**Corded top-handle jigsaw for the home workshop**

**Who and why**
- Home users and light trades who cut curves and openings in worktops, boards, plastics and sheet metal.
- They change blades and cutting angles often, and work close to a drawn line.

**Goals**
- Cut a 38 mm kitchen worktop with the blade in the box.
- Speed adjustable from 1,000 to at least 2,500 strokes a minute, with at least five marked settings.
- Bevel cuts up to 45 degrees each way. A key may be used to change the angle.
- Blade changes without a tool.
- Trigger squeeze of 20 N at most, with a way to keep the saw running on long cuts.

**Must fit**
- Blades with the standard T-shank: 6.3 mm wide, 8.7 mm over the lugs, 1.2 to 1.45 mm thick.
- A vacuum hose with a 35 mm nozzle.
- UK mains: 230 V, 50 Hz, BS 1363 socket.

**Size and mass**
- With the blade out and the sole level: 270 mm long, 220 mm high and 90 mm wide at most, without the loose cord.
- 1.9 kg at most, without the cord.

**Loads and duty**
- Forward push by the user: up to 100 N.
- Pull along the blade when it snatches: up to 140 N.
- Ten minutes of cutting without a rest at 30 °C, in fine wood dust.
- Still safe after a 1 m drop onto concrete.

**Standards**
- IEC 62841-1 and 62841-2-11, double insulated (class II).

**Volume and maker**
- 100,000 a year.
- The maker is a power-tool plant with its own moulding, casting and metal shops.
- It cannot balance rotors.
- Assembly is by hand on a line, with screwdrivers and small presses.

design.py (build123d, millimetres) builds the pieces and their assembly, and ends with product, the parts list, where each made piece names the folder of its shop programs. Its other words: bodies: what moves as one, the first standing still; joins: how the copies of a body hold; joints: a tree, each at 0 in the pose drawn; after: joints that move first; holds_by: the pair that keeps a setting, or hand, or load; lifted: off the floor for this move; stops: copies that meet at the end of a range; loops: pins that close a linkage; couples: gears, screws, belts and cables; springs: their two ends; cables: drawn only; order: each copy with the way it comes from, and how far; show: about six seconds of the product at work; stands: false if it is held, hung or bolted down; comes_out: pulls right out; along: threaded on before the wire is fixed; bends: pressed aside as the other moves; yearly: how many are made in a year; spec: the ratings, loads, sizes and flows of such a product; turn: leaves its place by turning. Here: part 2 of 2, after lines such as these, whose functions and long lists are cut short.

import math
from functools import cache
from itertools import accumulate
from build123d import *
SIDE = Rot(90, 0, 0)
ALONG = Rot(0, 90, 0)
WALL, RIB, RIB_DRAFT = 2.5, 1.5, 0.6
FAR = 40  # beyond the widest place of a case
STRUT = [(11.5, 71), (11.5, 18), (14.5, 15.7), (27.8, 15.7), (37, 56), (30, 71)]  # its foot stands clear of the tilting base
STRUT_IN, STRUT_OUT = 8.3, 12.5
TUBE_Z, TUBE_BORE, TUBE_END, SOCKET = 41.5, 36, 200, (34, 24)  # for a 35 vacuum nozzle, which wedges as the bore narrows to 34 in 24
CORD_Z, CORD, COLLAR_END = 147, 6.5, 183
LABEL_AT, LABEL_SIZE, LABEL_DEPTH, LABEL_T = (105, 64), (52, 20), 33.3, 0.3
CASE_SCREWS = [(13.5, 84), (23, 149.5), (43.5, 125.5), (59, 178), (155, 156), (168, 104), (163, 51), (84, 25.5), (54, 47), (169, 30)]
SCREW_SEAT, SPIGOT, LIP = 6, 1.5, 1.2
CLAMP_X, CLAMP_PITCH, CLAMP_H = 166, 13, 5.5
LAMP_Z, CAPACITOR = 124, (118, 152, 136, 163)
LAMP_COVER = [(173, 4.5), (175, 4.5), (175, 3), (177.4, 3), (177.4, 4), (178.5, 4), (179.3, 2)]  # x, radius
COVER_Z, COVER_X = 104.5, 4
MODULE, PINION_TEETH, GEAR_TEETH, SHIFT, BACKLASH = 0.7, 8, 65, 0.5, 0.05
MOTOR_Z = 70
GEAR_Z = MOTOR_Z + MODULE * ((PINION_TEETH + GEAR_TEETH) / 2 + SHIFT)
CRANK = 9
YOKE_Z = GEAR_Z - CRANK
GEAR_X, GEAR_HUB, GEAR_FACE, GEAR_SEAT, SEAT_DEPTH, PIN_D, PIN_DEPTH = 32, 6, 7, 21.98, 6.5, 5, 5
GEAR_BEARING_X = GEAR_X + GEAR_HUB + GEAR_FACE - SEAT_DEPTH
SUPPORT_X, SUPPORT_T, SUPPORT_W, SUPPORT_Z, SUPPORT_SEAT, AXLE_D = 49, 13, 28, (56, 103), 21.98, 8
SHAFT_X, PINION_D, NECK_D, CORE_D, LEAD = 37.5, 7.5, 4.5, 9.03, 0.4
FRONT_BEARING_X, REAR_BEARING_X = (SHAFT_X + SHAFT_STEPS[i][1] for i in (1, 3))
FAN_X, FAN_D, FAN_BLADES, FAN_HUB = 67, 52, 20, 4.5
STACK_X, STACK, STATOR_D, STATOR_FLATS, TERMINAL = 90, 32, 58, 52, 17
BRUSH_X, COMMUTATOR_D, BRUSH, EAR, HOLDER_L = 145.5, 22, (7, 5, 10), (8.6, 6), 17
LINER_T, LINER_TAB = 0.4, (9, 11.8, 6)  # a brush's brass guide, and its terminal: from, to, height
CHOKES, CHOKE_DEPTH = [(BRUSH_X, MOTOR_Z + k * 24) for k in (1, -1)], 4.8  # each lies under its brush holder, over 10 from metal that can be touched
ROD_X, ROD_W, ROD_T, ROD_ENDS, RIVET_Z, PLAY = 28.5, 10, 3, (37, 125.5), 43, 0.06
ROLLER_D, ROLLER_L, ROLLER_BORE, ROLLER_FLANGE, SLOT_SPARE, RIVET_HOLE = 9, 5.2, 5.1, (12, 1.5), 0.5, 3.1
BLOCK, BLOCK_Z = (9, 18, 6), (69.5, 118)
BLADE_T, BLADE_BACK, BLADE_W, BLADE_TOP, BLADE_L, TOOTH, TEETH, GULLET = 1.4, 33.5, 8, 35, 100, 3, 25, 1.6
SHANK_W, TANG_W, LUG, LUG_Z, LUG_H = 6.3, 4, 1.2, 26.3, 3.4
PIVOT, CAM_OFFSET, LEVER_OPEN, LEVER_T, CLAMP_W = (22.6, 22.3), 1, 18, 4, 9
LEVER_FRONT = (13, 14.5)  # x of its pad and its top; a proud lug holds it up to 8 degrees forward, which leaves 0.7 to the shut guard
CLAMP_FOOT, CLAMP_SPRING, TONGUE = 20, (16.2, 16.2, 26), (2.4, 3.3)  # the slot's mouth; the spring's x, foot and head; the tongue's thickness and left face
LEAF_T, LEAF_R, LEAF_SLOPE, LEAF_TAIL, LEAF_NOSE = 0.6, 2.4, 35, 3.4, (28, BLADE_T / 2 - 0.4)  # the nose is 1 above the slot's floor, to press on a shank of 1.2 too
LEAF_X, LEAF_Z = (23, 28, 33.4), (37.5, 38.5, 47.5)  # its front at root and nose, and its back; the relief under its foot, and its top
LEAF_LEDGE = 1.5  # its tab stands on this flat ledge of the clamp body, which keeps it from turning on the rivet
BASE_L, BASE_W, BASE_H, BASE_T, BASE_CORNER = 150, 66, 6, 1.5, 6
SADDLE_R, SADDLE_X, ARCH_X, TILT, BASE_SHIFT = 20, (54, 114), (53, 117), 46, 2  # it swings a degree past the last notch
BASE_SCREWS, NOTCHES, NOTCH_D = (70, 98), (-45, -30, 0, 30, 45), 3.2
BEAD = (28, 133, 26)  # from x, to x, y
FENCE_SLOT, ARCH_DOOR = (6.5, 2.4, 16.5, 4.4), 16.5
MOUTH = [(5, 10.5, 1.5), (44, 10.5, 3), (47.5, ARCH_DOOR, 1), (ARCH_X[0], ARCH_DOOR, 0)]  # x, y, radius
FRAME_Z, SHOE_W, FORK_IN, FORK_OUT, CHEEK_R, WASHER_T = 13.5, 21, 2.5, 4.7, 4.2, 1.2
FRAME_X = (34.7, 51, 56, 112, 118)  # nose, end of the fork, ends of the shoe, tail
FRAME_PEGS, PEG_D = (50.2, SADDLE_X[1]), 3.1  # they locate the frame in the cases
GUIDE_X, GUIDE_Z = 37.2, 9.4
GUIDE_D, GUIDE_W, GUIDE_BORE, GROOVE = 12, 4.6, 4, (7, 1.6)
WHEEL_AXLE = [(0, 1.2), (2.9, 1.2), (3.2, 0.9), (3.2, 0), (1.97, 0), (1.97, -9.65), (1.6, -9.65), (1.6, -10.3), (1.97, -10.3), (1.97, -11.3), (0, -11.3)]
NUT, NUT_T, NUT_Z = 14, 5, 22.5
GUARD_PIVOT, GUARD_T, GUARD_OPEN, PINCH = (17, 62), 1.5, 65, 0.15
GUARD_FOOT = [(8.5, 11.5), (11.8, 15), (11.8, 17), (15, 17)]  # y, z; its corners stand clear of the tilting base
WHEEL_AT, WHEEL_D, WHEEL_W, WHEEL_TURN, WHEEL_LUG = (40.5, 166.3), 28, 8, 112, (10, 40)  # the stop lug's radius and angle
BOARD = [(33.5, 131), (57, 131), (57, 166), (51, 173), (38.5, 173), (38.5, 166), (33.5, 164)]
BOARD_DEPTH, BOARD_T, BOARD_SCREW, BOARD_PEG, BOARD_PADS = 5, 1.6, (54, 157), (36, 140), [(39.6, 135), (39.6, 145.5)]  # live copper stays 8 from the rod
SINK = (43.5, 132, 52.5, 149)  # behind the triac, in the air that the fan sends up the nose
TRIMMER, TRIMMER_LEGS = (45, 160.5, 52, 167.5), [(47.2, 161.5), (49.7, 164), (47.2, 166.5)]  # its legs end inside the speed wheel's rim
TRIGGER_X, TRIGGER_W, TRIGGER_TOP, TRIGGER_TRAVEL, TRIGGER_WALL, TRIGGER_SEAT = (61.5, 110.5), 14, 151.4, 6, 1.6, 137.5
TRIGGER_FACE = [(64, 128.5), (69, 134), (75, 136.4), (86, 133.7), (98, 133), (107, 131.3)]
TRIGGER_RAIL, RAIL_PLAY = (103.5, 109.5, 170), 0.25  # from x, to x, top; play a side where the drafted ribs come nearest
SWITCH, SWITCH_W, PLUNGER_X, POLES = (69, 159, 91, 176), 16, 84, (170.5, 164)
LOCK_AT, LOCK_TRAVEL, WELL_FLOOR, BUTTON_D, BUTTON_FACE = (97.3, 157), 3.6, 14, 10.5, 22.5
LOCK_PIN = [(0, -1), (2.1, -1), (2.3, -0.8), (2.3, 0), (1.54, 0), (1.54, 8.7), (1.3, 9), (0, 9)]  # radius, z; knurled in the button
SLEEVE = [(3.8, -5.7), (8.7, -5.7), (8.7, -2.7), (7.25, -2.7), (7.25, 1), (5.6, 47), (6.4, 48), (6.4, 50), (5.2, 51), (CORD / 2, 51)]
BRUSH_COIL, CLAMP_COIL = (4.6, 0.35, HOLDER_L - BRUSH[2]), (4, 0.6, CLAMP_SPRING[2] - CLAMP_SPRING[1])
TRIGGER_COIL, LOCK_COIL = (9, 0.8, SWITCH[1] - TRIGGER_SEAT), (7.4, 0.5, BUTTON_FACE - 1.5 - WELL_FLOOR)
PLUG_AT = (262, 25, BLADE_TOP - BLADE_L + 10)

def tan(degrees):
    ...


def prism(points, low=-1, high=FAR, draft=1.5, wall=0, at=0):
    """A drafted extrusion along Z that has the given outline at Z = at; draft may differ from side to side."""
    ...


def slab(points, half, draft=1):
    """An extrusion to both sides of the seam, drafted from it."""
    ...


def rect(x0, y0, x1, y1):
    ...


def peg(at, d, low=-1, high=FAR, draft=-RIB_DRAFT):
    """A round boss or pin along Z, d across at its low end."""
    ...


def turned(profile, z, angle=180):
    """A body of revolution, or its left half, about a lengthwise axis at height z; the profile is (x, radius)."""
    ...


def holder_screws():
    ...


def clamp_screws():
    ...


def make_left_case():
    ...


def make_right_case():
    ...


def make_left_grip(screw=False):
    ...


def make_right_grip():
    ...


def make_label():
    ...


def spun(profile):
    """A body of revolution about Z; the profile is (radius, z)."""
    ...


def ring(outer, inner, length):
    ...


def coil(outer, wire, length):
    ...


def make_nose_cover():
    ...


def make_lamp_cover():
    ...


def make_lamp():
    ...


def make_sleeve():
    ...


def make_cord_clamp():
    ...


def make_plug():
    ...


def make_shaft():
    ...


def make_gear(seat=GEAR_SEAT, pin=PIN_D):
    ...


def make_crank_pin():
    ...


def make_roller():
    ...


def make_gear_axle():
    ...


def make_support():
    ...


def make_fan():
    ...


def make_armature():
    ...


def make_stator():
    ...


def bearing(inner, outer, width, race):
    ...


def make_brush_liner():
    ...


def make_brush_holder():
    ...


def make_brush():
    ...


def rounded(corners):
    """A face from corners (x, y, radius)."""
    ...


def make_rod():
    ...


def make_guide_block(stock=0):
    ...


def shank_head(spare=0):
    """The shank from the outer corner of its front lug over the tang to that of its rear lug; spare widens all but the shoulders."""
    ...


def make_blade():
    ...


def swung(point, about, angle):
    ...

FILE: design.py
def clamp_forms():
    """The clamp body as its outside, the blade's way in, the lever's gap, the rivet's hole, and the recesses for shank, leaf and spring."""
    rod, neck, (x, foot, head), seat = ROD_X + ROD_T / 2, BLADE_BACK - SHANK_W, CLAMP_SPRING, shank_head(0.05)
    ledge = (rod + TONGUE[0] + LEAF_LEDGE, LEAF_Z[1])
    stop = [swung((u, head), PIVOT, LEVER_OPEN) for u in (18.8, 13.7)]
    outline = [(13, foot - 1.5), (23, foot - 1.5), (25.5, CLAMP_FOOT), (36.7, CLAMP_FOOT), (36.7, 36), ledge, (rod + TONGUE[0], ledge[1]), (rod + TONGUE[0], 48), (rod, 48),
               (rod, ROD_ENDS[0]), (26.5, ROD_ENDS[0]), (24.3, 29.3), (22.3, 28.5), (20.3, 26.2), *stop]
    front, back, floor, bridge = seat[0][0], seat[-1][0], -BLADE_T / 2, CLAMP_FOOT + 3
    plan = rect(front, floor - 0.2, back, -floor)
    mouth = Rot(-90, 0, 0) * prism(plan, CLAMP_FOOT, CLAMP_FOOT + 1.2, [40, 25, 40, 25], at=CLAMP_FOOT + 1.2).fuse(prism(plan, CLAMP_FOOT + 1.2, bridge, 0))
    gap = [(5, foot + 0.6), (neck + 0.3, foot + 0.9), (neck + 0.3, 29.3), (5, 35)]
    gap = slab(gap, 3, 0) & Rot(0, 90, 0) * prism(rect(-LEVER_T / 2 - 0.05, 5, LEVER_T / 2 + 0.05, 45), 4, 30, 0.5, at=neck)
    recesses = [prism([(front, bridge), *seat, (back, bridge)], floor, 5, -RIB_DRAFT, at=floor), prism(rect(20, 30, 40, seat[2][1] + 0.2), 1, 5, -RIB_DRAFT),
                prism(rect(20, 34, 40, 50), TONGUE[1], 5, 0), slab(rect(x - 2.1, foot, x + 2.1, foot + 1.3), 5, -RIB_DRAFT)]
    return slab(outline, CLAMP_W / 2, [0 if p == ledge else RIB_DRAFT for p in outline]), mouth, gap, turned([(rod, RIVET_HOLE / 2), (60, RIVET_HOLE / 2)], RIVET_Z, 360), *recesses


def make_clamp_body():
    body, *hollows = clamp_forms()
    with BuildPart() as clamp:
        add(body)
        add([*hollows, peg(PIVOT, 2.5, -5, 5, 0)], mode=Mode.SUBTRACT)
    return clamp.part

def make_clamp_lever():
    """Its nose wedges under the front lug and drives the shank's shoulders into their seat; a finger pulls the top or presses the pad."""
    (x, _, seat), (pad, top), up = CLAMP_SPRING, LEVER_FRONT, Vector(1, 1).normalized()
    centre = Vector(*PIVOT) + up.rotate(Axis.Z, 90) * CAM_OFFSET
    nose = [centre + up.rotate(Axis.Z, a) * (Vector(BLADE_BACK - SHANK_W, LUG_Z) - centre).dot(up) for a in (-5, 0, 14)]
    with BuildPart() as lever:
        with BuildSketch():
            with BuildLine():
                ThreePointArc(*nose)
                Polyline(nose[2], (22, 29), (20.7, 31), (18.5, seat + 0.5), (20.4, 21.4), (24.9, 21.2), nose[0])
            make_face()
            with Locations(PIVOT):
                Circle(2.8)
                Circle(1.3, mode=Mode.SUBTRACT)
        extrude(amount=LEVER_T / 2, both=True)
        add(slab([(pad, seat), (18.8, seat), (21, 31.5), (20.3, 37.5), (top + 3, 42), (top + 0.3, 41.5), (top, 39), (top + 2, 38.3), (17.8, 36), (17.8, 31), (16, 28.2), (pad, 28.6)], CLAMP_W / 2))
        add(slab(rect(x - 0.9, seat - 2.5, x + 0.9, seat + 0.5), 0.9, 0))
    return lever.part


def leaf_arm():
    """The radius of the leaf's bends in mid-thickness, and the length of its sloping arm."""
    r, slope = LEAF_R + LEAF_T / 2, math.radians(LEAF_SLOPE)
    return r, (TONGUE[1] + LEAF_R - LEAF_NOSE[1] - 2 * r * (1 - math.cos(slope))) / math.sin(slope)


def make_clamp_leaf():
    (root, front, back), (relief, foot, top), (r, arm) = LEAF_X, LEAF_Z, leaf_arm()
    bend = ROD_X + ROD_T / 2 + TONGUE[0] - LEAF_R
    with BuildPart() as leaf:
        with BuildSketch(Plane.YZ):
            with BuildLine():
                rise, tail = (JernArc((LEAF_NOSE[0], LEAF_NOSE[1] + LEAF_T / 2), (k, 0), r, k * LEAF_SLOPE) for k in (1, -1))
                PolarLine(tail @ 1, LEAF_TAIL, 180 - LEAF_SLOPE)
                slope = PolarLine(rise @ 1, arm, LEAF_SLOPE)
                knee = JernArc(slope @ 1, slope % 1, r, -LEAF_SLOPE)
                Line(knee @ 1, (top, (knee @ 1).Y))
            trace(line_width=LEAF_T)
        extrude(amount=back)
        add(prism([(front, 20), (back, 20), (back, relief), (bend, relief), (bend, top), (root, top), (root, (slope @ 1).X), (front, (slope @ 0).X)], draft=0), mode=Mode.INTERSECT)
        with BuildSketch(Plane.XZ.offset(-top)):
            with BuildLine():
                corner = JernArc((bend, TONGUE[1] + r), (1, 0), r, -90)
                Line(corner @ 1, (bend + r, -CLAMP_W / 2))
            trace(line_width=LEAF_T)
        extrude(amount=top - foot)
        add(turned([(bend, RIVET_HOLE / 2), (back, RIVET_HOLE / 2)], RIVET_Z, 360), mode=Mode.SUBTRACT)
    return leaf.part


def base_forms():
    """What lies under the base's upper face, and under its sole."""
    forms = []
    for t in BASE_T, 0:
        with BuildPart() as tray:
            with BuildSketch(Plane.XY.offset(t)):
                with Locations((BASE_L / 2, 0)):
                    RectangleRounded(BASE_L - 2 * t, BASE_W - 2 * t, BASE_CORNER - t)
            extrude(amount=30)
            fillet(tray.edges().group_by(Axis.Z)[0], 3 - t)
            with BuildSketch(Plane.YZ.offset(ARCH_X[0] - t)) as arch:
                Circle(SADDLE_R - BASE_T + t)
                with Locations((0, t)):
                    Rectangle(BASE_W - 16, 30, align=(Align.CENTER, Align.MAX))
                fillet([v for v in arch.vertices() if abs(v.Y - t) < 0.01 and abs(v.X) < SADDLE_R + 1], 3 - t)
            extrude(amount=ARCH_X[1] - ARCH_X[0] + 2 * t, mode=Mode.SUBTRACT)
            for side in -1, 1:
                start, end = ((x, side * BEAD[2], -0.8) for x in BEAD[:2])
                add([Solid.make_cylinder(1.8 + t, BEAD[1] - BEAD[0], Plane(start, z_dir=(1, 0, 0))),
                     *(Solid.make_sphere(1.8 + t, Plane(p, z_dir=(1, 0, 0))) for p in (start, end))], mode=Mode.SUBTRACT)
        forms.append(tray.part)
    return forms


def base_trim():
    """The base from the side: the rim, and the saddle with the cross slots whose ends stop the tilt."""
    inner = SADDLE_R - BASE_T
    end = round(inner * math.cos(math.radians(TILT) + math.asin(2.5 / inner)), 2)
    slots = [p for x in BASE_SCREWS for p in ((x - 2.8, 30), (x - 2.8, end), (x + 2.8 + BASE_SHIFT, end), (x + 2.8 + BASE_SHIFT, 30))]
    return [(-1, -1), (-1, BASE_H), (SADDLE_X[0], BASE_H), (SADDLE_X[0], 30), *slots, (SADDLE_X[1], 30), (SADDLE_X[1], BASE_H), (BASE_L + 1, BASE_H), (BASE_L + 1, -1)]


def mirrored(half):
    return half + [(x, -y, *more) for x, y, *more in half[::-1]]


def make_base():
    upper, lower = base_forms()
    with BuildPart() as base:
        add(lower)
        add(upper, mode=Mode.SUBTRACT)
        add(SIDE * prism(base_trim(), -FAR, FAR, 0), mode=Mode.INTERSECT)
        add([prism(rect(0, k * 25, BASE_L, k * FAR), BASE_H, FAR, 0) for k in (-1, 1)], mode=Mode.SUBTRACT)
        extrude(rounded(mirrored(MOUTH)), BASE_H, both=True, mode=Mode.SUBTRACT)
        for angle in NOTCHES:
            add(Rot(angle, 0, 0) * peg((SADDLE_X[1], 0), NOTCH_D, 15, 25, 0), mode=Mode.SUBTRACT)
        add(SIDE * prism(rect(*FENCE_SLOT), -FAR, FAR, 0), mode=Mode.SUBTRACT)
    return base.part


def frame_forms():
    """The roller frame as its outside, and the hollows that are cast in it from below."""
    (nose, fork, first, last, tail), inner = FRAME_X, SADDLE_R - BASE_T - 0.03
    front, low = GUIDE_X - CHEEK_R, GUIDE_Z - CHEEK_R
    with BuildPart() as frame:
        with BuildSketch(Plane.XZ):
            add(rounded([(front, 20, 0), (front, low, 4), (GUIDE_X + CHEEK_R, low, 4), (fork, FRAME_Z, 0), (tail, FRAME_Z, 0), (tail, 20, 0)]))
        extrude(amount=SHOE_W, both=True)
        plan = mirrored([(front, FORK_OUT), (first - 2, FORK_OUT), (first, SHOE_W / 2), (last, SHOE_W / 2), (last + 1, 4), (tail, 4)])
        add(Pos(Z=FRAME_Z) * slab(plan, 10, 1.5), mode=Mode.INTERSECT)
        add(turned([(30, inner), (120, inner)], 0, 360), mode=Mode.INTERSECT)
        add([peg((x, 0), PEG_D, inner - 0.5, NUT_Z - 0.3, 1) for x in FRAME_PEGS])  # the rear one also finds the saddle's notches
    roof = GUIDE_Z + GUIDE_D / 2 + 0.5
    gap = prism(rect(30, -FORK_IN, fork - 5.5, FORK_IN), 0, roof, 2.5, at=roof).fuse(
        prism(rect(40, -FORK_IN, fork + 1, FORK_IN), 0, FRAME_Z, 2.5, at=roof), prism(rect(30, -1.5, nose, 1.5), 10, 20, 3, at=20))
    return frame.part, [gap, *(peg((x, 0), 6, FRAME_Z, 20, 3) for x in BASE_SCREWS)]


def make_roller_frame():
    body, hollows = frame_forms()
    with BuildPart() as frame:
        add(body)
        add([*hollows, SIDE * peg((GUIDE_X, GUIDE_Z), GUIDE_BORE, -6, 6, 0)], mode=Mode.SUBTRACT)
    return frame.part


def make_guide_wheel():
    r, w, (root, gap) = GUIDE_D / 2, GUIDE_W / 2, (v / 2 for v in GROOVE)
    return spun([(GUIDE_BORE / 2, -w), (r, -w), (r, -gap), (root, -gap), (root, gap), (r, gap), (r, w), (GUIDE_BORE / 2, w)])


def make_wheel_axle():
    return spun(WHEEL_AXLE)


def make_plate_nut():
    with BuildPart() as nut:
        with BuildSketch():
            RectangleRounded(NUT, NUT, 2.5)
            Circle(2.5, mode=Mode.SUBTRACT)
        extrude(amount=NUT_T)
    return nut.part


def guard_forms():
    """The guard as its outside and the room for the struts, which its sides pinch."""
    front, (x, z) = STRUT[0][0], GUARD_PIVOT
    nose, brow = front - GUARD_T - 0.4, z - (x - front) * tan(GUARD_OPEN / 2)
    outline = [(front + 0.5, brow), (nose, brow), (nose, GUARD_FOOT[0][1]), (14, GUARD_FOOT[0][1]), (19.5, 19), (19.5, z - 6), (x + 4, z - 2), (x + 4, z + 2), (x + 1.5, z + 4), (x - 1.5, z + 4), (x - 4, z + 1.5)]
    with BuildPart() as shell:
        add(slab(outline, STRUT_OUT - PINCH + GUARD_T, 1.5))
        fillet([e for e in shell.edges() if e.length > 40 and e.center().X < front and abs(e.center().Z) > 5], 1.5)
        add([ALONG * prism([(k * y, h) for y, h in [(5, 8), *GUARD_FOOT, (15, 8)]], draft=0) for k in (-1, 1)], mode=Mode.SUBTRACT)
    return shell.part, Rot(0, 90, 0) * prism(rect(PINCH - STRUT_OUT, 0, STRUT_OUT - PINCH, 80), front, 30, -0.5, at=front)


def make_guard():
    shell, gap = guard_forms()
    with BuildPart() as guard:
        add(shell)
        add([gap, peg(GUARD_PIVOT, 4, -20, 20, 0)], mode=Mode.SUBTRACT)
    return guard.part

def trigger_forms():
    """The trigger as its outside, its hollow, and the ledge that the lock pin catches."""
    (front, back), (x, z), half = TRIGGER_X, LOCK_AT, TRIGGER_W / 2
    flange = TRIGGER_TOP - RIB
    forms = []
    for t, lean in (0, 0.5), (TRIGGER_WALL, 0.5):
        with BuildPart() as part:
            with BuildSketch(Plane.XY.offset(-half)):
                with BuildLine():
                    face = Spline(*[(u, v + 1.15 * t) for u, v in [(front - 1, 128), *TRIGGER_FACE, (back + 1, 134)]])
                    Polyline(face @ 1, (back + 1, TRIGGER_TOP), (front - 1, TRIGGER_TOP), face @ 0)
                make_face()
            extrude(amount=TRIGGER_W, dir=(0, 0, 1))
            add(Rot(-90, 0, 0) * prism(rect(front, -half, back, half), 120, 160, -lean, t, flange), mode=Mode.INTERSECT)
        forms.append(part.part)
    lip = z + 2.9 - TRIGGER_TRAVEL
    hook = [(half - TRIGGER_WALL, TRIGGER_TOP), (half, TRIGGER_TOP), (half, lip + 1), (half + 2.1, lip + 1), (half + 2.1, lip), (half + 3.2, lip), (half + 3.2, lip + 2.6),
            (half + 3.1, lip + 4.5), (half + 1.8, lip + 4.5), (half + 1.7, lip + 2.6), (half - TRIGGER_WALL + 0.1, lip + 2.6)]
    ledge = Rot(0, 90, 0) * prism([(-d, h) for d, h in hook], x - 3.5, x + 3.5, 0) & Rot(-90, 0, 0) * prism(rect(x - 3.5, -20, x + 3.5, 20), 150, 160, 0.5, at=150)
    return *forms, ledge

def trigger_post():
    seat = Rot(-90, 0, 0) * prism(rect(PLUNGER_X - 4.7, -6, PLUNGER_X + 4.7, 6), 135, TRIGGER_SEAT, 0)
    return seat.fuse(Pos(PLUNGER_X, 0) * Rot(-90, 0, 0) * (peg((0, 0), 6.9, TRIGGER_SEAT, TRIGGER_SEAT + 7, 1) - peg((0, 0), 4, TRIGGER_SEAT, 150, 0)))


def make_trigger():
    shell, hollow, ledge = trigger_forms()
    with BuildPart() as trigger:
        add(shell)
        add(prism(rect(TRIGGER_X[0] - 2, TRIGGER_TOP - RIB, TRIGGER_X[1] + 2, TRIGGER_TOP), -TRIGGER_W / 2, TRIGGER_W / 2, 0))
        add(hollow - trigger_post(), mode=Mode.SUBTRACT)
        add(ledge)
        for k in -1, 1:  # rails, which keep it from cocking
            rail = rect(TRIGGER_RAIL[0], k * (TRIGGER_W / 2 - TRIGGER_WALL + 0.05), TRIGGER_RAIL[1], k * (TRIGGER_W / 2 - 0.05))
            add(Rot(-90, 0, 0) * prism(rail, TRIGGER_TOP, TRIGGER_RAIL[2], 0.5, at=TRIGGER_TOP))
    return trigger.part


def make_switch():
    x0, z0, x1, z1 = SWITCH
    with BuildPart() as switch:
        add(prism(rect(*SWITCH), -SWITCH_W / 2, SWITCH_W / 2, 0))
        add([prism(rect(x0 - 2.5, z - 0.5, x1 + 2.5, z + 0.5), -2.4, 2.4, 0) for z in POLES])  # terminals
        add(Pos(PLUNGER_X, 0) * Rot(-90, 0, 0) * peg((0, 0), 4.6, z0, z0 + 4 + TRIGGER_TRAVEL, 0), mode=Mode.SUBTRACT)
    return switch.part


def make_lock_button():
    r, skirt = BUTTON_D / 2, WELL_FLOOR + LOCK_TRAVEL - BUTTON_FACE
    return spun([(0, 0), (r - 0.6, 0), (r - 0.1, -0.5), (r, skirt), (r - 1.1, skirt), (r - 1.2, -1.5), (2.8, -1.5), (2.7, skirt + 0.3), (1.5, skirt + 0.3), (1.5, -1.5), (0, -1.5)])


def make_lock_pin():
    return spun(LOCK_PIN)


def flat_shaft(d, low, high):
    return peg((0, 0), d, low, high, 0) & prism(rect(-3, -3, 3, 1.2), low, high, 0)


def make_speed_wheel():
    r, w = WHEEL_D / 2, WHEEL_W / 2
    with BuildPart() as wheel:
        add(spun([(0, -0.3), (3.4, -0.3), (3.5, w - 1.6), (r - 1.8, w - 1.6), (r - 1.7, -w), (r, -w), (r - 0.1, w), (3.5, w), (3.45, 2 * w), (0, 2 * w)]))
        add(Rot(0, 0, WHEEL_LUG[1]) * peg((WHEEL_LUG[0], 0), 3, w, w + 2.5, 1))
        add(flat_shaft(4, -w, 2 * w), mode=Mode.SUBTRACT)
        with PolarLocations(r - 0.05, 6, 215 - WHEEL_TURN, 2 * WHEEL_TURN, endpoint=True):  # a tick at each setting
            add(prism(rect(-0.35, -0.4, 1, 0.4), -w, w, -0.5), mode=Mode.SUBTRACT)
    return wheel.part


def make_board():
    with BuildPart() as board:
        with BuildSketch():
            Polygon(*[(x - WHEEL_AT[0], WHEEL_AT[1] - z) for x, z in BOARD], align=None)
            with Locations([(x - WHEEL_AT[0], WHEEL_AT[1] - z) for x, z in (BOARD_SCREW, BOARD_PEG)]):
                Circle(1.2, mode=Mode.SUBTRACT)
            with Locations([(x - WHEEL_AT[0], WHEEL_AT[1] - z) for x, z in BOARD_PADS]):
                Circle(0.7, mode=Mode.SUBTRACT)
            with Locations((-2.5, 5), (2.5, 5), (0, -5)):  # the potentiometer's legs
                Circle(0.65, mode=Mode.SUBTRACT)
            with Locations([(x - WHEEL_AT[0], WHEEL_AT[1] - z) for x, z in TRIMMER_LEGS]):
                Circle(0.45, mode=Mode.SUBTRACT)
        extrude(amount=BOARD_T)
    return board.part


def make_heat_sink():
    x0, z0, x1, z1 = SINK
    with BuildPart() as sink:
        add(prism(rect(*SINK), 0, 7, 0))
        add(prism(rect(x0 + 0.6, z0 - 1, x1 - 0.6, z1 + 1), 0.6, 8, 0), mode=Mode.SUBTRACT)
    return sink.part


def screw(d, length, head, height, tip):
    return spun([(0, -length), (tip / 2, -length), (d / 2, -length + (0.8 if tip < d / 2 else 0.12) * d), (d / 2, 0), (head / 2, 0), (head / 2, 0.6 * height), (0.36 * head, height), (0, height)])


def tapping_screw(d, length):
    with BuildPart() as part:
        add(screw(d, length, 1.9 * d, 0.83 * d, 0.2 * d))
        with Locations((0, 0, 0.83 * d)), PolarLocations(0, 2, 0, 180):
            Box(d, 0.2 * d, 0.8 * d, mode=Mode.SUBTRACT)
    return part.part


def make_base_screw():
    with BuildPart() as part:
        add(spun([(0, -16), (1.9, -16), (2.5, -15.4), (2.5, 0), (4.25, 0), (4.25, 4.5), (3.85, 5), (0, 5)]))
        with BuildSketch(Plane.XY.offset(5)):
            RegularPolygon(2, 6, major_radius=False)
        extrude(amount=-2.75, mode=Mode.SUBTRACT)
    return part.part


def make_rivet():
    """As set, through a grip of 6."""
    return spun([(0, 1.8), (1.6, 1.3), (2.6, 0), (1.5, 0), (1.5, -6), (2.6, -6), (1.6, -7.3), (0, -7.8)])


def make_lever_pin():
    return spun([(0, 0), (1.25, 0), (1.25, CLAMP_W - 2.3), (1.27, CLAMP_W - 2), (1.27, CLAMP_W), (0, CLAMP_W)])


def make_e_clip():
    return ring(7, 3.2, 0.6) - prism([(0, -1.3), (4, -2), (4, 2), (0, 1.3)], draft=0)


def side(x=0, z=0, depth=0):
    """A place in the side view, with Z toward the left."""
    return SIDE * Pos(x, z, depth)


def inward(x, z, depth):
    """The same with Z toward the right."""
    return Pos(x, -depth, z) * Rot(-90, 0, 0)


def along(x, z=MOTOR_Z):
    return Pos(x, 0, z) * ALONG


def at(x, y, z):
    """A point of the saw, which is held with the tip of its blade at the floor."""
    return [x, y, z + BLADE_L - BLADE_TOP]


def lead(*points, d=1.6, finish="brown plastic"):
    """A wire through the points."""
    ways = [tuple((Vector(points[min(k + 1, len(points) - 1)]) - Vector(points[max(k - 1, 0)])).normalized()) for k in range(len(points))]
    return {"d": d, "finish": finish, "through": [["frame", at(*p), way] for p, way in zip(points, ways)]}


if __name__ == "__main__":
    inner_608, outer_608 = bearing(8, 22, 7, 12.5)
    inner_626, outer_626 = bearing(6, 19, 6, 10.2)
    brushes = [side(BRUSH_X, MOTOR_Z) * Rot(0, 0, a) * Pos(0, COMMUTATOR_D / 2) for a in (0, 180)]
    label, holder, block, nut = make_label(), make_brush_holder(), make_guide_block(), make_plate_nut()
    assembly = Compound(children=[
        side() * make_left_case(),  # Left case-1
        side() * make_right_case(),  # Right case-1
        side() * make_left_grip(),  # Left grip-1
        side() * make_right_grip(),  # Right grip-1
        *[place * label for place in (side(*LABEL_AT, LABEL_DEPTH), inward(*LABEL_AT, -LABEL_DEPTH))],  # Label
        *[inward(*at, -SCREW_SEAT) * tapping_screw(3.5, 16) for at in CASE_SCREWS],  # Case screw
        along(COVER_X, COVER_Z) * make_nose_cover(),  # Nose cover-1
        side() * make_guard(),  # Guard-1
        along(STACK_X) * make_stator(),  # Stator-1
        along(STACK_X) * make_armature(),  # Armature-1
        along(SHAFT_X) * make_shaft(),  # Rotor shaft-1
        along(FAN_X) * make_fan(),  # Fan-1
        along(FRONT_BEARING_X) * inner_608,  # Front bearing inner-1
        along(FRONT_BEARING_X) * outer_608,  # Front bearing outer-1
        along(REAR_BEARING_X) * inner_626,  # Bearing inner-1
        along(REAR_BEARING_X) * outer_626,  # Bearing outer-1
        along(GEAR_BEARING_X, GEAR_Z) * inner_608,  # Gear bearing inner-1
        along(GEAR_BEARING_X, GEAR_Z) * outer_608,  # Gear bearing outer-1
        *[place * holder for place in brushes],  # Brush holder
        *[place * make_brush_liner() for place in brushes],  # Brush liner
        *[place * make_brush() for place in brushes],  # Brush
        *[place * Pos(0, BRUSH[2]) * Rot(-90, 0, 0) * coil(*BRUSH_COIL) for place in brushes],  # Brush spring
        *[inward(*at, -RIB) * tapping_screw(2.2, 9.5) for at in holder_screws()],  # Holder screw
        along(SUPPORT_X + SUPPORT_T) * make_support(),  # Support-1
        along(GEAR_BEARING_X + 7, GEAR_Z) * make_gear_axle(),  # Gear axle-1
        along(GEAR_X, GEAR_Z) * make_gear(),  # Gear-1
        along(GEAR_X - ROLLER_L - 0.2, YOKE_Z) * make_crank_pin(),  # Crank pin-1
        along(GEAR_X - 0.2, YOKE_Z) * Rot(180, 0, 0) * make_roller(),  # Crank roller-1
        along(ROD_X, YOKE_Z) * Rot(0, 0, 90) * make_rod(),  # Rod-1
        *[Pos(ROD_X, 0, z) * block for z in BLOCK_Z],  # Guide block
        side() * make_clamp_body(),  # Clamp body-1
        side() * make_clamp_leaf(),  # Clamp leaf-1
        along(ROD_X + ROD_T / 2 + TONGUE[0] + LEAF_T, RIVET_Z) * make_rivet(),  # Rivet-1
        side() * make_clamp_lever(),  # Clamp lever-1
        side(*PIVOT, -CLAMP_W / 2) * make_lever_pin(),  # Lever pin-1
        Pos(CLAMP_SPRING[0], 0, CLAMP_SPRING[1]) * coil(*CLAMP_COIL),  # Clamp spring-1
        side() * make_blade(),  # Blade-1
        Pos() * make_base(),  # Base-1
        Pos() * make_roller_frame(),  # Roller frame-1
        side(GUIDE_X, GUIDE_Z) * make_guide_wheel(),  # Guide wheel-1
        side(GUIDE_X, GUIDE_Z, FORK_OUT) * make_wheel_axle(),  # Wheel axle-1
        inward(GUIDE_X, GUIDE_Z, FORK_OUT + WHEEL_AXLE[6][1] - 0.02) * make_e_clip(),  # E-clip-1
        *[Pos(x, 0, NUT_Z) * nut for x in BASE_SCREWS],  # Plate nut
        *[Pos(x, 0, FRAME_Z - WASHER_T) * ring(11, 5.3, WASHER_T) for x in BASE_SCREWS],  # Base washer
        *[Pos(x, 0, FRAME_Z - WASHER_T) * Rot(180, 0, 0) * make_base_screw() for x in BASE_SCREWS],  # Base screw
        side() * make_trigger(),  # Trigger-1
        Pos(PLUNGER_X, 0, TRIGGER_SEAT) * coil(*TRIGGER_COIL),  # Trigger spring-1
        side() * make_switch(),  # Switch-1
        Pos(PLUNGER_X, 0, TRIGGER_SEAT) * peg((0, 0), 4.09, 0, SWITCH[1] + 3 - TRIGGER_SEAT, 0),  # Switch plunger-1
        side(*LOCK_AT, BUTTON_FACE) * make_lock_button(),  # Lock button-1
        side(*LOCK_AT, WELL_FLOOR - 2) * make_lock_pin(),  # Lock pin-1
        side(*LOCK_AT, WELL_FLOOR) * coil(*LOCK_COIL),  # Lock spring-1
        inward(*WHEEL_AT, BOARD_DEPTH + BOARD_T) * make_board(),  # Speed board-1
        side(depth=BOARD_DEPTH + BOARD_T) * make_heat_sink(),  # Heat sink-1
        side(depth=BOARD_DEPTH + BOARD_T) * prism(rect(*TRIMMER), 0, 5, 0),  # Trimmer-1
        inward(*BOARD_SCREW, BOARD_DEPTH) * tapping_screw(2.2, 6.5),  # Board screw-1
        inward(*WHEEL_AT, BOARD_DEPTH) * spun([(0, 0), (5, 0), (5, 4.5), (2.05, 4.5), (2.05, 1), (0, 1)]),  # Potentiometer-1
        inward(*WHEEL_AT, BOARD_DEPTH) * peg((0, 0), 4, 1, 4.7, 0).fuse(flat_shaft(4.09, 4.7, 11)),  # Potentiometer shaft-1
        inward(*WHEEL_AT, 0) * make_speed_wheel(),  # Speed wheel-1
        side() * prism(rect(*CAPACITOR), -3, 3, 0),  # Capacitor-1
        *[side(*at, CHOKE_DEPTH) * ring(9, 4, 5) for at in CHOKES],  # Choke
        along(LAMP_COVER[0][0], LAMP_Z) * make_lamp_cover(),  # Lamp cover-1
        along(LAMP_COVER[0][0], LAMP_Z) * make_lamp(),  # Lamp-1
        along(COLLAR_END, CORD_Z) * make_sleeve(),  # Cord sleeve-1
        inward(CLAMP_X, CORD_Z, 0) * make_cord_clamp(),  # Cord clamp-1
        *[inward(*at, -CLAMP_H) * tapping_screw(2.9, 13) for at in clamp_screws()],  # Clamp screw
        Pos(*PLUG_AT) * Rot(0, 0, 90) * make_plug(),  # Plug-1
    ]).move(Pos(*at(0, 0, 0)))


def made(name, material, finish, **more):
    return {name: {"folder": name.lower().replace(" ", "_"), "material": material, "finish": finish, **more}}


def bought(name, what, **more):
    return {name: {"bought": what, **more}}


def copies(name, count):
    return [f"{name}-{k + 1}" for k in range(count)]


def put(names, way, travel, **more):
    return {"put": names.split(", ") if isinstance(names, str) else names, "from": way, "travel": travel, **more}


def group(name, *steps):
    return {"group": name, "steps": [{"put": [steps[0]]}, *steps[1:]]}


FRONT, REAR, LEFT, RIGHT, BELOW, ABOVE = (-1, 0, 0), (1, 0, 0), (0, -1, 0), (0, 1, 0), (0, 0, -1), (0, 0, 1)
GREY, BLACK, CASE_STEEL = "#858585 plastic", "black plastic", "case-hardening steel 16MnCr5"
MOTOR_NAME = "frameless universal motor 230 V 550 W 24400 rpm: wound field, and armature with commutator"
SWITCH_NAME, POT_NAME = "two-pole momentary push switch 250 V 6 A with screw terminals, 7 mm travel, on from 3 mm", "potentiometer 10 mm 470k, 235 degrees, with friction"
FIELD_END, BLUE = STACK_X + STACK + 6, "blue plastic"
(LIVE_IN, NEUTRAL_IN), (LIVE_OUT, NEUTRAL_OUT) = ([(x, 0, z) for z in POLES] for x in (SWITCH[2] + 2.5, SWITCH[0] - 2.5))
OVER_THE_SWITCH, UP_FROM_THE_CLAMP = [(65, 177), (70, 180.3), (84, 180.3), (110, 177)], [(CLAMP_X + 5, CORD_Z), (160, CORD_Z), (149, 149), (146, 160)]
DOWN_THE_POST = [(134, 168), (143, 165), (146.5, 157), (150, 147), (156, 137), (156, 128)]


def laid(y, way):
    return [(x, y, z) for x, z in way]


product = {
    "name": "Corded jigsaw 550 W",
    "yearly": 100000,
    "pieces": {
        **made("Left case", "PA6-GF30 V0", GREY), **made("Right case", "PA6-GF30 V0", GREY),
        **made("Left grip", "TPE", "#7c7c7c rubber"), **made("Right grip", "TPE", "#7c7c7c rubber"),
        **made("Label", "PET", BLACK), **made("Nose cover", "PA6", GREY), **made("Guard", "PC", "clear", flexible=True),  # the guard's sides spring over their pegs
        **made("Rotor shaft", "alloy steel 42CrMo4", "steel"), **made("Fan", "PA6-GF30", BLACK), **made("Brush holder", "PBT-GF30 V0", BLACK),
        **made("Support", "aluminium A380", "aluminium"), **made("Gear axle", "bolt steel 23MnB4", "steel"), **made("Gear", "sintered steel", "steel"),
        **made("Crank pin", CASE_STEEL, "steel"), **made("Crank roller", "bearing steel 100Cr6", "steel"), **made("Rod", "steel C45", "steel"),
        **made("Guide block", "sintered bronze", "bronze"), **made("Clamp body", "alloy steel 42CrMo4", "blackened steel"),
        **made("Clamp leaf", "spring steel", "steel", flexible=True), **made("Brush liner", "brass C260", "brass"),
        **made("Clamp lever", "alloy steel 42CrMo4", "steel"), **made("Blade", "tool steel O1", "steel"),
        **made("Base", "structural steel S355", "black paint"), **made("Roller frame", "aluminium A380", "black paint"),
        **made("Guide wheel", "bearing steel 100Cr6", "blackened steel"), **made("Wheel axle", CASE_STEEL, "blackened steel"),
        **made("Plate nut", "mild steel S235", "zinc steel"), **made("Trigger", "PA6", "#909090 plastic"),
        **made("Lock button", "acetal (POM)", "#909090 plastic"), **made("Lock pin", "cold-heading steel C10C", "zinc steel"),
        **made("Speed board", "FR4", "green"), **made("Speed wheel", "PA6", "#909090 plastic"), **made("Lamp cover", "PC V0", "clear"),
        **made("Cord sleeve", "TPE", "#2c2c2c rubber"), **made("Cord clamp", "PA6", "white plastic"),
        **{k: v for name in ("Brush", "Clamp", "Trigger", "Lock") for k, v in made(f"{name} spring", "spring steel", "steel").items()},
        **bought("Case screw", "TAPPING 3.5x16"), **bought("Holder screw", "TAPPING 2.2x9.5"), **bought("Board screw", "TAPPING 2.2x6.5"),
        **bought("Clamp screw", "TAPPING 2.9x13"), **bought("Base screw", "ISO4762 M5x16"), **bought("Rivet", "RIVET 3x6"), **bought("E-clip", "DIN6799 3.2"),
        **bought("Front bearing inner", "BEARING 608"), **bought("Front bearing outer", "BEARING 608"),  # both 608s have C3 play, for their tight seats
        **bought("Gear bearing inner", "BEARING 608"), **bought("Gear bearing outer", "BEARING 608"),
        **bought("Bearing inner", "BEARING 626"), **bought("Bearing outer", "BEARING 626"),
        **bought("Lever pin", "grooved pin ISO 8745 2.5x9, hardened", material="steel", finish="blackened steel"),
        **bought("Base washer", "conical washer DIN 6796 M5", material="spring steel", finish="blackened steel"),
        **bought("Stator", MOTOR_NAME, material="steel", finish="steel", grams=400),
        **bought("Armature", MOTOR_NAME, material="copper", finish="copper", grams=300),  # a sleeve in it insulates the shaft a second time
        **bought("Brush", "carbon brush 7x5x10 with lead", material="carbon", finish=BLACK, grams=1),
        **bought("Switch", SWITCH_NAME, material="PA6", finish=BLACK, grams=10), **bought("Switch plunger", SWITCH_NAME, material="PA6", finish="white plastic"),
        **bought("Potentiometer", POT_NAME, material="PA6", finish=BLACK), **bought("Potentiometer shaft", POT_NAME, material="PA6", finish=BLACK),
        **bought("Heat sink", "solder-on heat sink 17 x 9 x 7, tinned copper", material="copper", finish="tin"),
        **bought("Trimmer", "cermet trimmer 7 mm 1M 0.5 W 300 V", material="PA6", finish=BLUE),
        **bought("Capacitor", "X2 capacitor 0.1 uF 275 V", material="PP", finish="yellow plastic"),
        **bought("Choke", "ring choke 8 uH 3 A", material="copper", finish="copper", grams=2),
        **bought("Lamp", "neon lamp 230 V with resistor", material="glass", finish="clear"),
        **bought("Plug", "mains plug BS 1363 with 5 A fuse and cord 2 x 0.75", material="PVC", finish=BLACK, grams=35)},

    "bodies": {
        "frame": ["Left case-1"],
        "rotor": ["Rotor shaft-1", "Armature-1", "Fan-1", "Front bearing inner-1", "Bearing inner-1"],
        "gear": ["Gear-1", "Crank pin-1", "Gear bearing outer-1"], "roller": ["Crank roller-1"],
        "rod": ["Rod-1", "Clamp body-1", "Clamp leaf-1", "Rivet-1", "Lever pin-1"], "lever": ["Clamp lever-1"], "blade": ["Blade-1"],
        "guide wheel": ["Guide wheel-1"], "base": ["Base-1"], "guard": ["Guard-1"],
        "trigger": ["Trigger-1", "Switch plunger-1"], "lock": ["Lock button-1", "Lock pin-1"], "wheel": ["Speed wheel-1", "Potentiometer shaft-1"]},
    "joins": [
        ["Left grip-1", "Left case-1", "overmould"], ["Right grip-1", "Right case-1", "overmould"],
        *([f"Brush holder-{k}", f"Brush liner-{k}", "overmould"] for k in (1, 2)),
        ["Label-1", "Left case-1", "glue"], ["Label-2", "Right case-1", "glue"],  # self-adhesive
        *([part, "Rotor shaft-1", "press"] for part in ("Armature-1", "Fan-1", "Front bearing inner-1", "Bearing inner-1")),
        ["Front bearing outer-1", "Support-1", "press"], ["Gear axle-1", "Support-1", "press"], ["Gear bearing inner-1", "Gear axle-1", "press"],
        ["Gear bearing outer-1", "Gear-1", "press"], ["Crank pin-1", "Gear-1", "press"], ["Lever pin-1", "Clamp body-1", "press"],
        ["E-clip-1", "Wheel axle-1", "snap"], ["Switch plunger-1", "Trigger-1", "press"],
        ["Lock pin-1", "Lock button-1", "press"], ["Potentiometer shaft-1", "Speed wheel-1", "press"], ["Potentiometer-1", "Speed board-1", "solder"],
        ["Heat sink-1", "Speed board-1", "solder"], ["Trimmer-1", "Speed board-1", "solder"], ["Lamp-1", "Lamp cover-1", "glue"]],  # with silicone

    "joints": [
        {"name": "motor", "type": "hinge", "on": "frame", "moves": "rotor", "at": at(STACK_X, 0, MOTOR_Z), "axis": REAR},
        {"name": "crank", "type": "hinge", "on": "frame", "moves": "gear", "at": at(GEAR_X + 11, 0, GEAR_Z), "axis": REAR},
        {"name": "roller", "type": "hinge", "on": "gear", "moves": "roller", "at": at(ROD_X, 0, YOKE_Z), "axis": REAR},
        {"name": "stroke", "type": "slide", "on": "frame", "moves": "rod", "at": at(ROD_X, 0, YOKE_Z), "axis": ABOVE, "range": [0, 2 * CRANK]},
        {"name": "guard", "type": "hinge", "on": "frame", "moves": "guard", "at": at(GUARD_PIVOT[0], 0, GUARD_PIVOT[1]), "axis": RIGHT, "range": [0, GUARD_OPEN],
         "holds_by": ["Guard-1", "Left case-1"]},
        {"name": "release", "type": "hinge", "on": "rod", "moves": "lever", "at": at(PIVOT[0], 0, PIVOT[1]), "axis": LEFT, "range": [0, LEVER_OPEN], "after": {"guard": GUARD_OPEN}},
        {"name": "blade change", "type": "slide", "on": "rod", "moves": "blade", "at": at(BLADE_BACK - SHANK_W / 2, 0, LUG_Z), "axis": BELOW, "range": [0, BLADE_TOP - CLAMP_FOOT + 0.2],
         "comes_out": True, "after": {"guard": GUARD_OPEN, "release": LEVER_OPEN}, "holds_by": ["Clamp leaf-1", "Blade-1"]},
        {"name": "guide wheel", "type": "hinge", "on": "frame", "moves": "guide wheel", "at": at(GUIDE_X, 0, GUIDE_Z), "axis": RIGHT},
        {"name": "bevel", "type": "turn-slide", "on": "frame", "moves": "base", "at": at(sum(SADDLE_X) / 2, 0, 0), "axis": FRONT,
         "range": {"slide": [0, BASE_SHIFT], "turn": [-TILT, TILT]}, "after": {"bevel.slide": BASE_SHIFT},
         "holds_by": ["Base-1", "Roller frame-1"], "lifted": True},
        {"name": "trigger", "type": "slide", "on": "frame", "moves": "trigger", "at": at(PLUNGER_X, 0, 145), "axis": ABOVE, "range": [0, TRIGGER_TRAVEL]},
        {"name": "lock", "type": "slide", "on": "frame", "moves": "lock", "at": at(LOCK_AT[0], -WELL_FLOOR, LOCK_AT[1]), "axis": RIGHT, "range": [0, LOCK_TRAVEL],
         "after": {"trigger": TRIGGER_TRAVEL}},
        {"name": "speed", "type": "hinge", "on": "frame", "moves": "wheel", "at": at(WHEEL_AT[0], 0, WHEEL_AT[1]), "axis": RIGHT, "range": [-WHEEL_TURN, WHEEL_TURN],
         "holds_by": ["Potentiometer shaft-1", "Potentiometer-1"]}],
    "stops": [
        {"joint": "trigger", "at": 0, "between": ["Trigger-1", "Left case-1"]}, {"joint": "trigger", "at": TRIGGER_TRAVEL, "between": ["Trigger-1", "Left case-1"]},
        {"joint": "lock", "at": 0, "between": ["Lock pin-1", "Left case-1"]}, {"joint": "lock", "at": LOCK_TRAVEL, "between": ["Lock button-1", "Left case-1"]},
        *({"joint": "speed", "at": way * WHEEL_TURN, "between": ["Speed wheel-1", "Right case-1"]} for way in (-1, 1)),
        {"joint": "release", "at": LEVER_OPEN, "between": ["Clamp lever-1", "Clamp body-1"]}],
    "loops": [{"between": ["rod", "roller"], "type": "slot", "at": at(ROD_X, 0, YOKE_Z), "axis": REAR, "along": RIGHT}],
    "couples": [{"follows": "crank", "drive": "motor", "ratio": -PINION_TEETH / GEAR_TEETH, "between": ["Gear-1", "Rotor shaft-1"]}],
    "bends": [["Clamp leaf-1", "Blade-1"]],
    "springs": [
        {"copy": "Trigger spring-1", "from": ["trigger", at(PLUNGER_X, 0, TRIGGER_SEAT)], "to": ["frame", at(PLUNGER_X, 0, SWITCH[1])]},
        {"copy": "Lock spring-1", "from": ["frame", at(LOCK_AT[0], -WELL_FLOOR, LOCK_AT[1])], "to": ["lock", at(LOCK_AT[0], 1.5 - BUTTON_FACE, LOCK_AT[1])]},
        {"copy": "Clamp spring-1", "from": ["rod", at(CLAMP_SPRING[0], 0, CLAMP_SPRING[1])], "to": ["lever", at(CLAMP_SPRING[0], 0, CLAMP_SPRING[2])]}],
    "cables": [
        lead((161, 0, CORD_Z), (200, 0, CORD_Z), (COLLAR_END + SLEEVE[-1][1], 0, CORD_Z), (258, 0, 130), (262, -6, 60),
             (PLUG_AT[0], -8, PLUG_AT[2] + 22), (PLUG_AT[0], PLUG_AT[1] - 8, PLUG_AT[2]), PLUG_AT, d=CORD, finish="black rubber"),
        lead(*laid(-1, UP_FROM_THE_CLAMP), (142, -1, 166.5), (115, -1, 170), LIVE_IN),
        lead(*laid(1, UP_FROM_THE_CLAMP[:2]), *laid(-2.7, UP_FROM_THE_CLAMP[2:]), (142, -2.7, 165), (134, -2.7, 166), (115, -2, 166), NEUTRAL_IN, finish=BLUE),
        lead(LIVE_OUT, (61, 0, 166), (56.5, 2, 152), (50, 2, 140), (BOARD_PADS[0][0] + 1, 1, BOARD_PADS[0][1]), (BOARD_PADS[0][0], -BOARD_DEPTH, BOARD_PADS[0][1])),
        lead((BOARD_PADS[1][0], -BOARD_DEPTH, BOARD_PADS[1][1]), (BOARD_PADS[1][0] + 1, 1, BOARD_PADS[1][1]), (52, 0.5, 149), (57.5, -1.5, 159),
             *laid(-3, OVER_THE_SWITCH), *laid(-4.3, DOWN_THE_POST), (150, -7, 108), (135, -16, 93), (FIELD_END, -TERMINAL, MOTOR_Z + TERMINAL), finish="red plastic"),
        lead(NEUTRAL_OUT, (63.5, -4, 167), *laid(-4.8, OVER_THE_SWITCH), *laid(-6, DOWN_THE_POST), (151, -9, 108), (141, -15, 97), (133, -20.5, 93), (132.5, -24, 76), (132.5, -24, 64),
             (FIELD_END, -TERMINAL, MOTOR_Z - TERMINAL), finish=BLUE),
        # From each field coil through its choke to the terminal of its brush
        *(lead((FIELD_END, TERMINAL, MOTOR_Z + k * TERMINAL), (134, 14, z - 2 * k), (135, -4, z), (x - 4.5, -CHOKE_DEPTH - 2.5, z), finish=BLACK) for (x, z), k in zip(CHOKES, (1, -1))),
        *(lead((x + k * 4.5, -CHOKE_DEPTH - 1, z + k), (x + k * 8, 0, z + k), (x + k * 7, 7, z - k), (x + k * 3.8, 7, MOTOR_Z + k * (COMMUTATOR_D / 2 + LINER_TAB[0] + 1.4)), d=1.2, finish=BLACK)
          for (x, z), k in zip(CHOKES, (1, -1))),
        lead(LIVE_IN, (104, 1, 167), (113, 1, 161), (CAPACITOR[0], 0, 159.5), d=1),
        lead(NEUTRAL_IN, (104, 0, 162), (113.5, -1, 159.5), (115.5, -0.5, 156), (CAPACITOR[0], 0, 155.5), d=1, finish=BLUE),
        *(lead((CAPACITOR[0], 0, z), (114, y, z + 1), (115, y, 167), *laid(y, DOWN_THE_POST), (160, y, LAMP_Z), (166, y - 1.5, LAMP_Z), d=1, finish=finish)
          for y, z, finish in ((0.7, 159.5, "brown plastic"), (2.3, 155.5, BLUE)))],
    "order": [
        # A fork behind the outer ring takes the force as gear and support are pressed onto their bearings
        group("gear set", "Gear-1", put("Crank pin-1", FRONT, 10)),
        group("gearing", "Support-1", put("Gear axle-1", FRONT, 20), put("Gear bearing inner-1, Gear bearing outer-1", FRONT, 10), put("@gear set", FRONT, 12), put("Crank roller-1", FRONT, 8)),
        group("rod set", "Rod-1", put("Guide block-1", BELOW, 45), put("Guide block-2", ABOVE, 15), put("Clamp body-1", REAR, 30), put("Clamp leaf-1", LEFT, 15), put("Rivet-1", REAR, 12),
              put("Blade-1", BELOW, 25), put("Clamp spring-1", ABOVE, 15), put("Clamp lever-1", FRONT, 20), put("Lever pin-1", LEFT, 12)),
        # Only the armature is pressed on; the stator is slipped over it loose until the cases hold it
        group("drive", "Rotor shaft-1", put("Armature-1, Stator-1", REAR, 90), put("Fan-1", FRONT, 45), put("Front bearing inner-1, Front bearing outer-1", FRONT, 30),
              put("Bearing inner-1, Bearing outer-1", REAR, 10), put("@gearing", FRONT, 30), put("@rod set", FRONT, 30)),
        *(group(f"brush set {k}", f"Brush holder-{k}", put(f"Brush liner-{k}", way, 20), put(f"Brush spring-{k}", way, 20), put(f"Brush-{k}", way, 15)) for k, way in ((1, BELOW), (2, ABOVE))),
        group("switch set", "Trigger-1", put("Trigger spring-1", ABOVE, 20), put("Switch-1, Switch plunger-1", ABOVE, 30)),
        group("speed set", "Speed board-1", put("Heat sink-1, Trimmer-1", LEFT, 10), put("Potentiometer-1, Potentiometer shaft-1", RIGHT, 10), put("Speed wheel-1", RIGHT, 15)),
        group("lamp set", "Lamp cover-1", put("Lamp-1", FRONT, 10)),
        group("guide set", "Roller frame-1", put("Guide wheel-1", BELOW, 15), put("Wheel axle-1", LEFT, 15), put("E-clip-1", FRONT, 8)),
        group("foot", "Base-1", {"put": ["@guide set"], "path": [(0, 0, -5), (-4, 0, 0), (0, 0, -25)]}),
        # The grips are moulded onto the cases, and the brush holders round their liners, not put on
        group("right half", "Right case-1", put("Right grip-1", RIGHT, 25), put("Label-2", RIGHT, 5)),
        {"put": ["Left case-1"]}, put("Left grip-1, Label-1", LEFT, 25),
        put("Lock pin-1", RIGHT, 30), put("Lock spring-1", LEFT, 12), put("Lock button-1", LEFT, 12),
        # Gear, roller and rod are greased as they go in; the grease is no piece
        put(copies("Choke", 2), RIGHT, 20), put("@drive", RIGHT, 50), put("@brush set 1", RIGHT, 30), put("@brush set 2", RIGHT, 30), put(copies("Holder screw", 4), RIGHT, 20),
        put("@switch set", RIGHT, 30), put("@speed set", RIGHT, 30), put("Board screw-1", RIGHT, 20), put("@lamp set", RIGHT, 20),
        put("Capacitor-1, Nose cover-1, Cord sleeve-1, Plate nut-1, Plate nut-2, Plug-1", RIGHT, 20),  # the plug comes on its cord
        put("Cord clamp-1", RIGHT, 20), put(copies("Clamp screw", 2), RIGHT, 20),
        put("@right half", RIGHT, 45), put(copies("Case screw", len(CASE_SCREWS)), RIGHT, 45),
        put("@foot", BELOW, 90), put(copies("Base washer", 2), BELOW, 30), put(copies("Base screw", 2), BELOW, 30), put("Guard-1", FRONT, 15)],
    "show": [
        {"move": {"speed": 100}, "seconds": 0.8}, {"move": {"trigger": TRIGGER_TRAVEL}, "seconds": 0.5}, {"move": {"lock": LOCK_TRAVEL}, "seconds": 0.4},
        {"move": {"motor": 4 * 360 * GEAR_TEETH / PINION_TEETH}, "seconds": 3.5, "steady": True},
        {"move": {"lock": 0}, "seconds": 0.4}, {"move": {"trigger": 0}, "seconds": 0.4}],
    "stands": False,
    "spec": {"volts": 230, "watts": 550, "grams": 1600,
             "work": [{"drive": "crank", "by": "motor", "out": "stroke", "newtons": 100, "rated": 180 * GEAR_TEETH / PINION_TEETH}],
             "loads": [{"joint": "crank", "newton_metres": 1.5}, {"on": "Blade-1", "newtons": 160, "way": BELOW},
                       {"on": "Guide wheel-1", "newtons": 185, "way": REAR}, {"joint": "trigger", "newtons": 150}],
             "flows": [{"of": "air", "bar": 0.2, "in": at(48, 0, 34), "out": at(TUBE_END - 3, 0, TUBE_Z)}]}}  # suction, not pressure
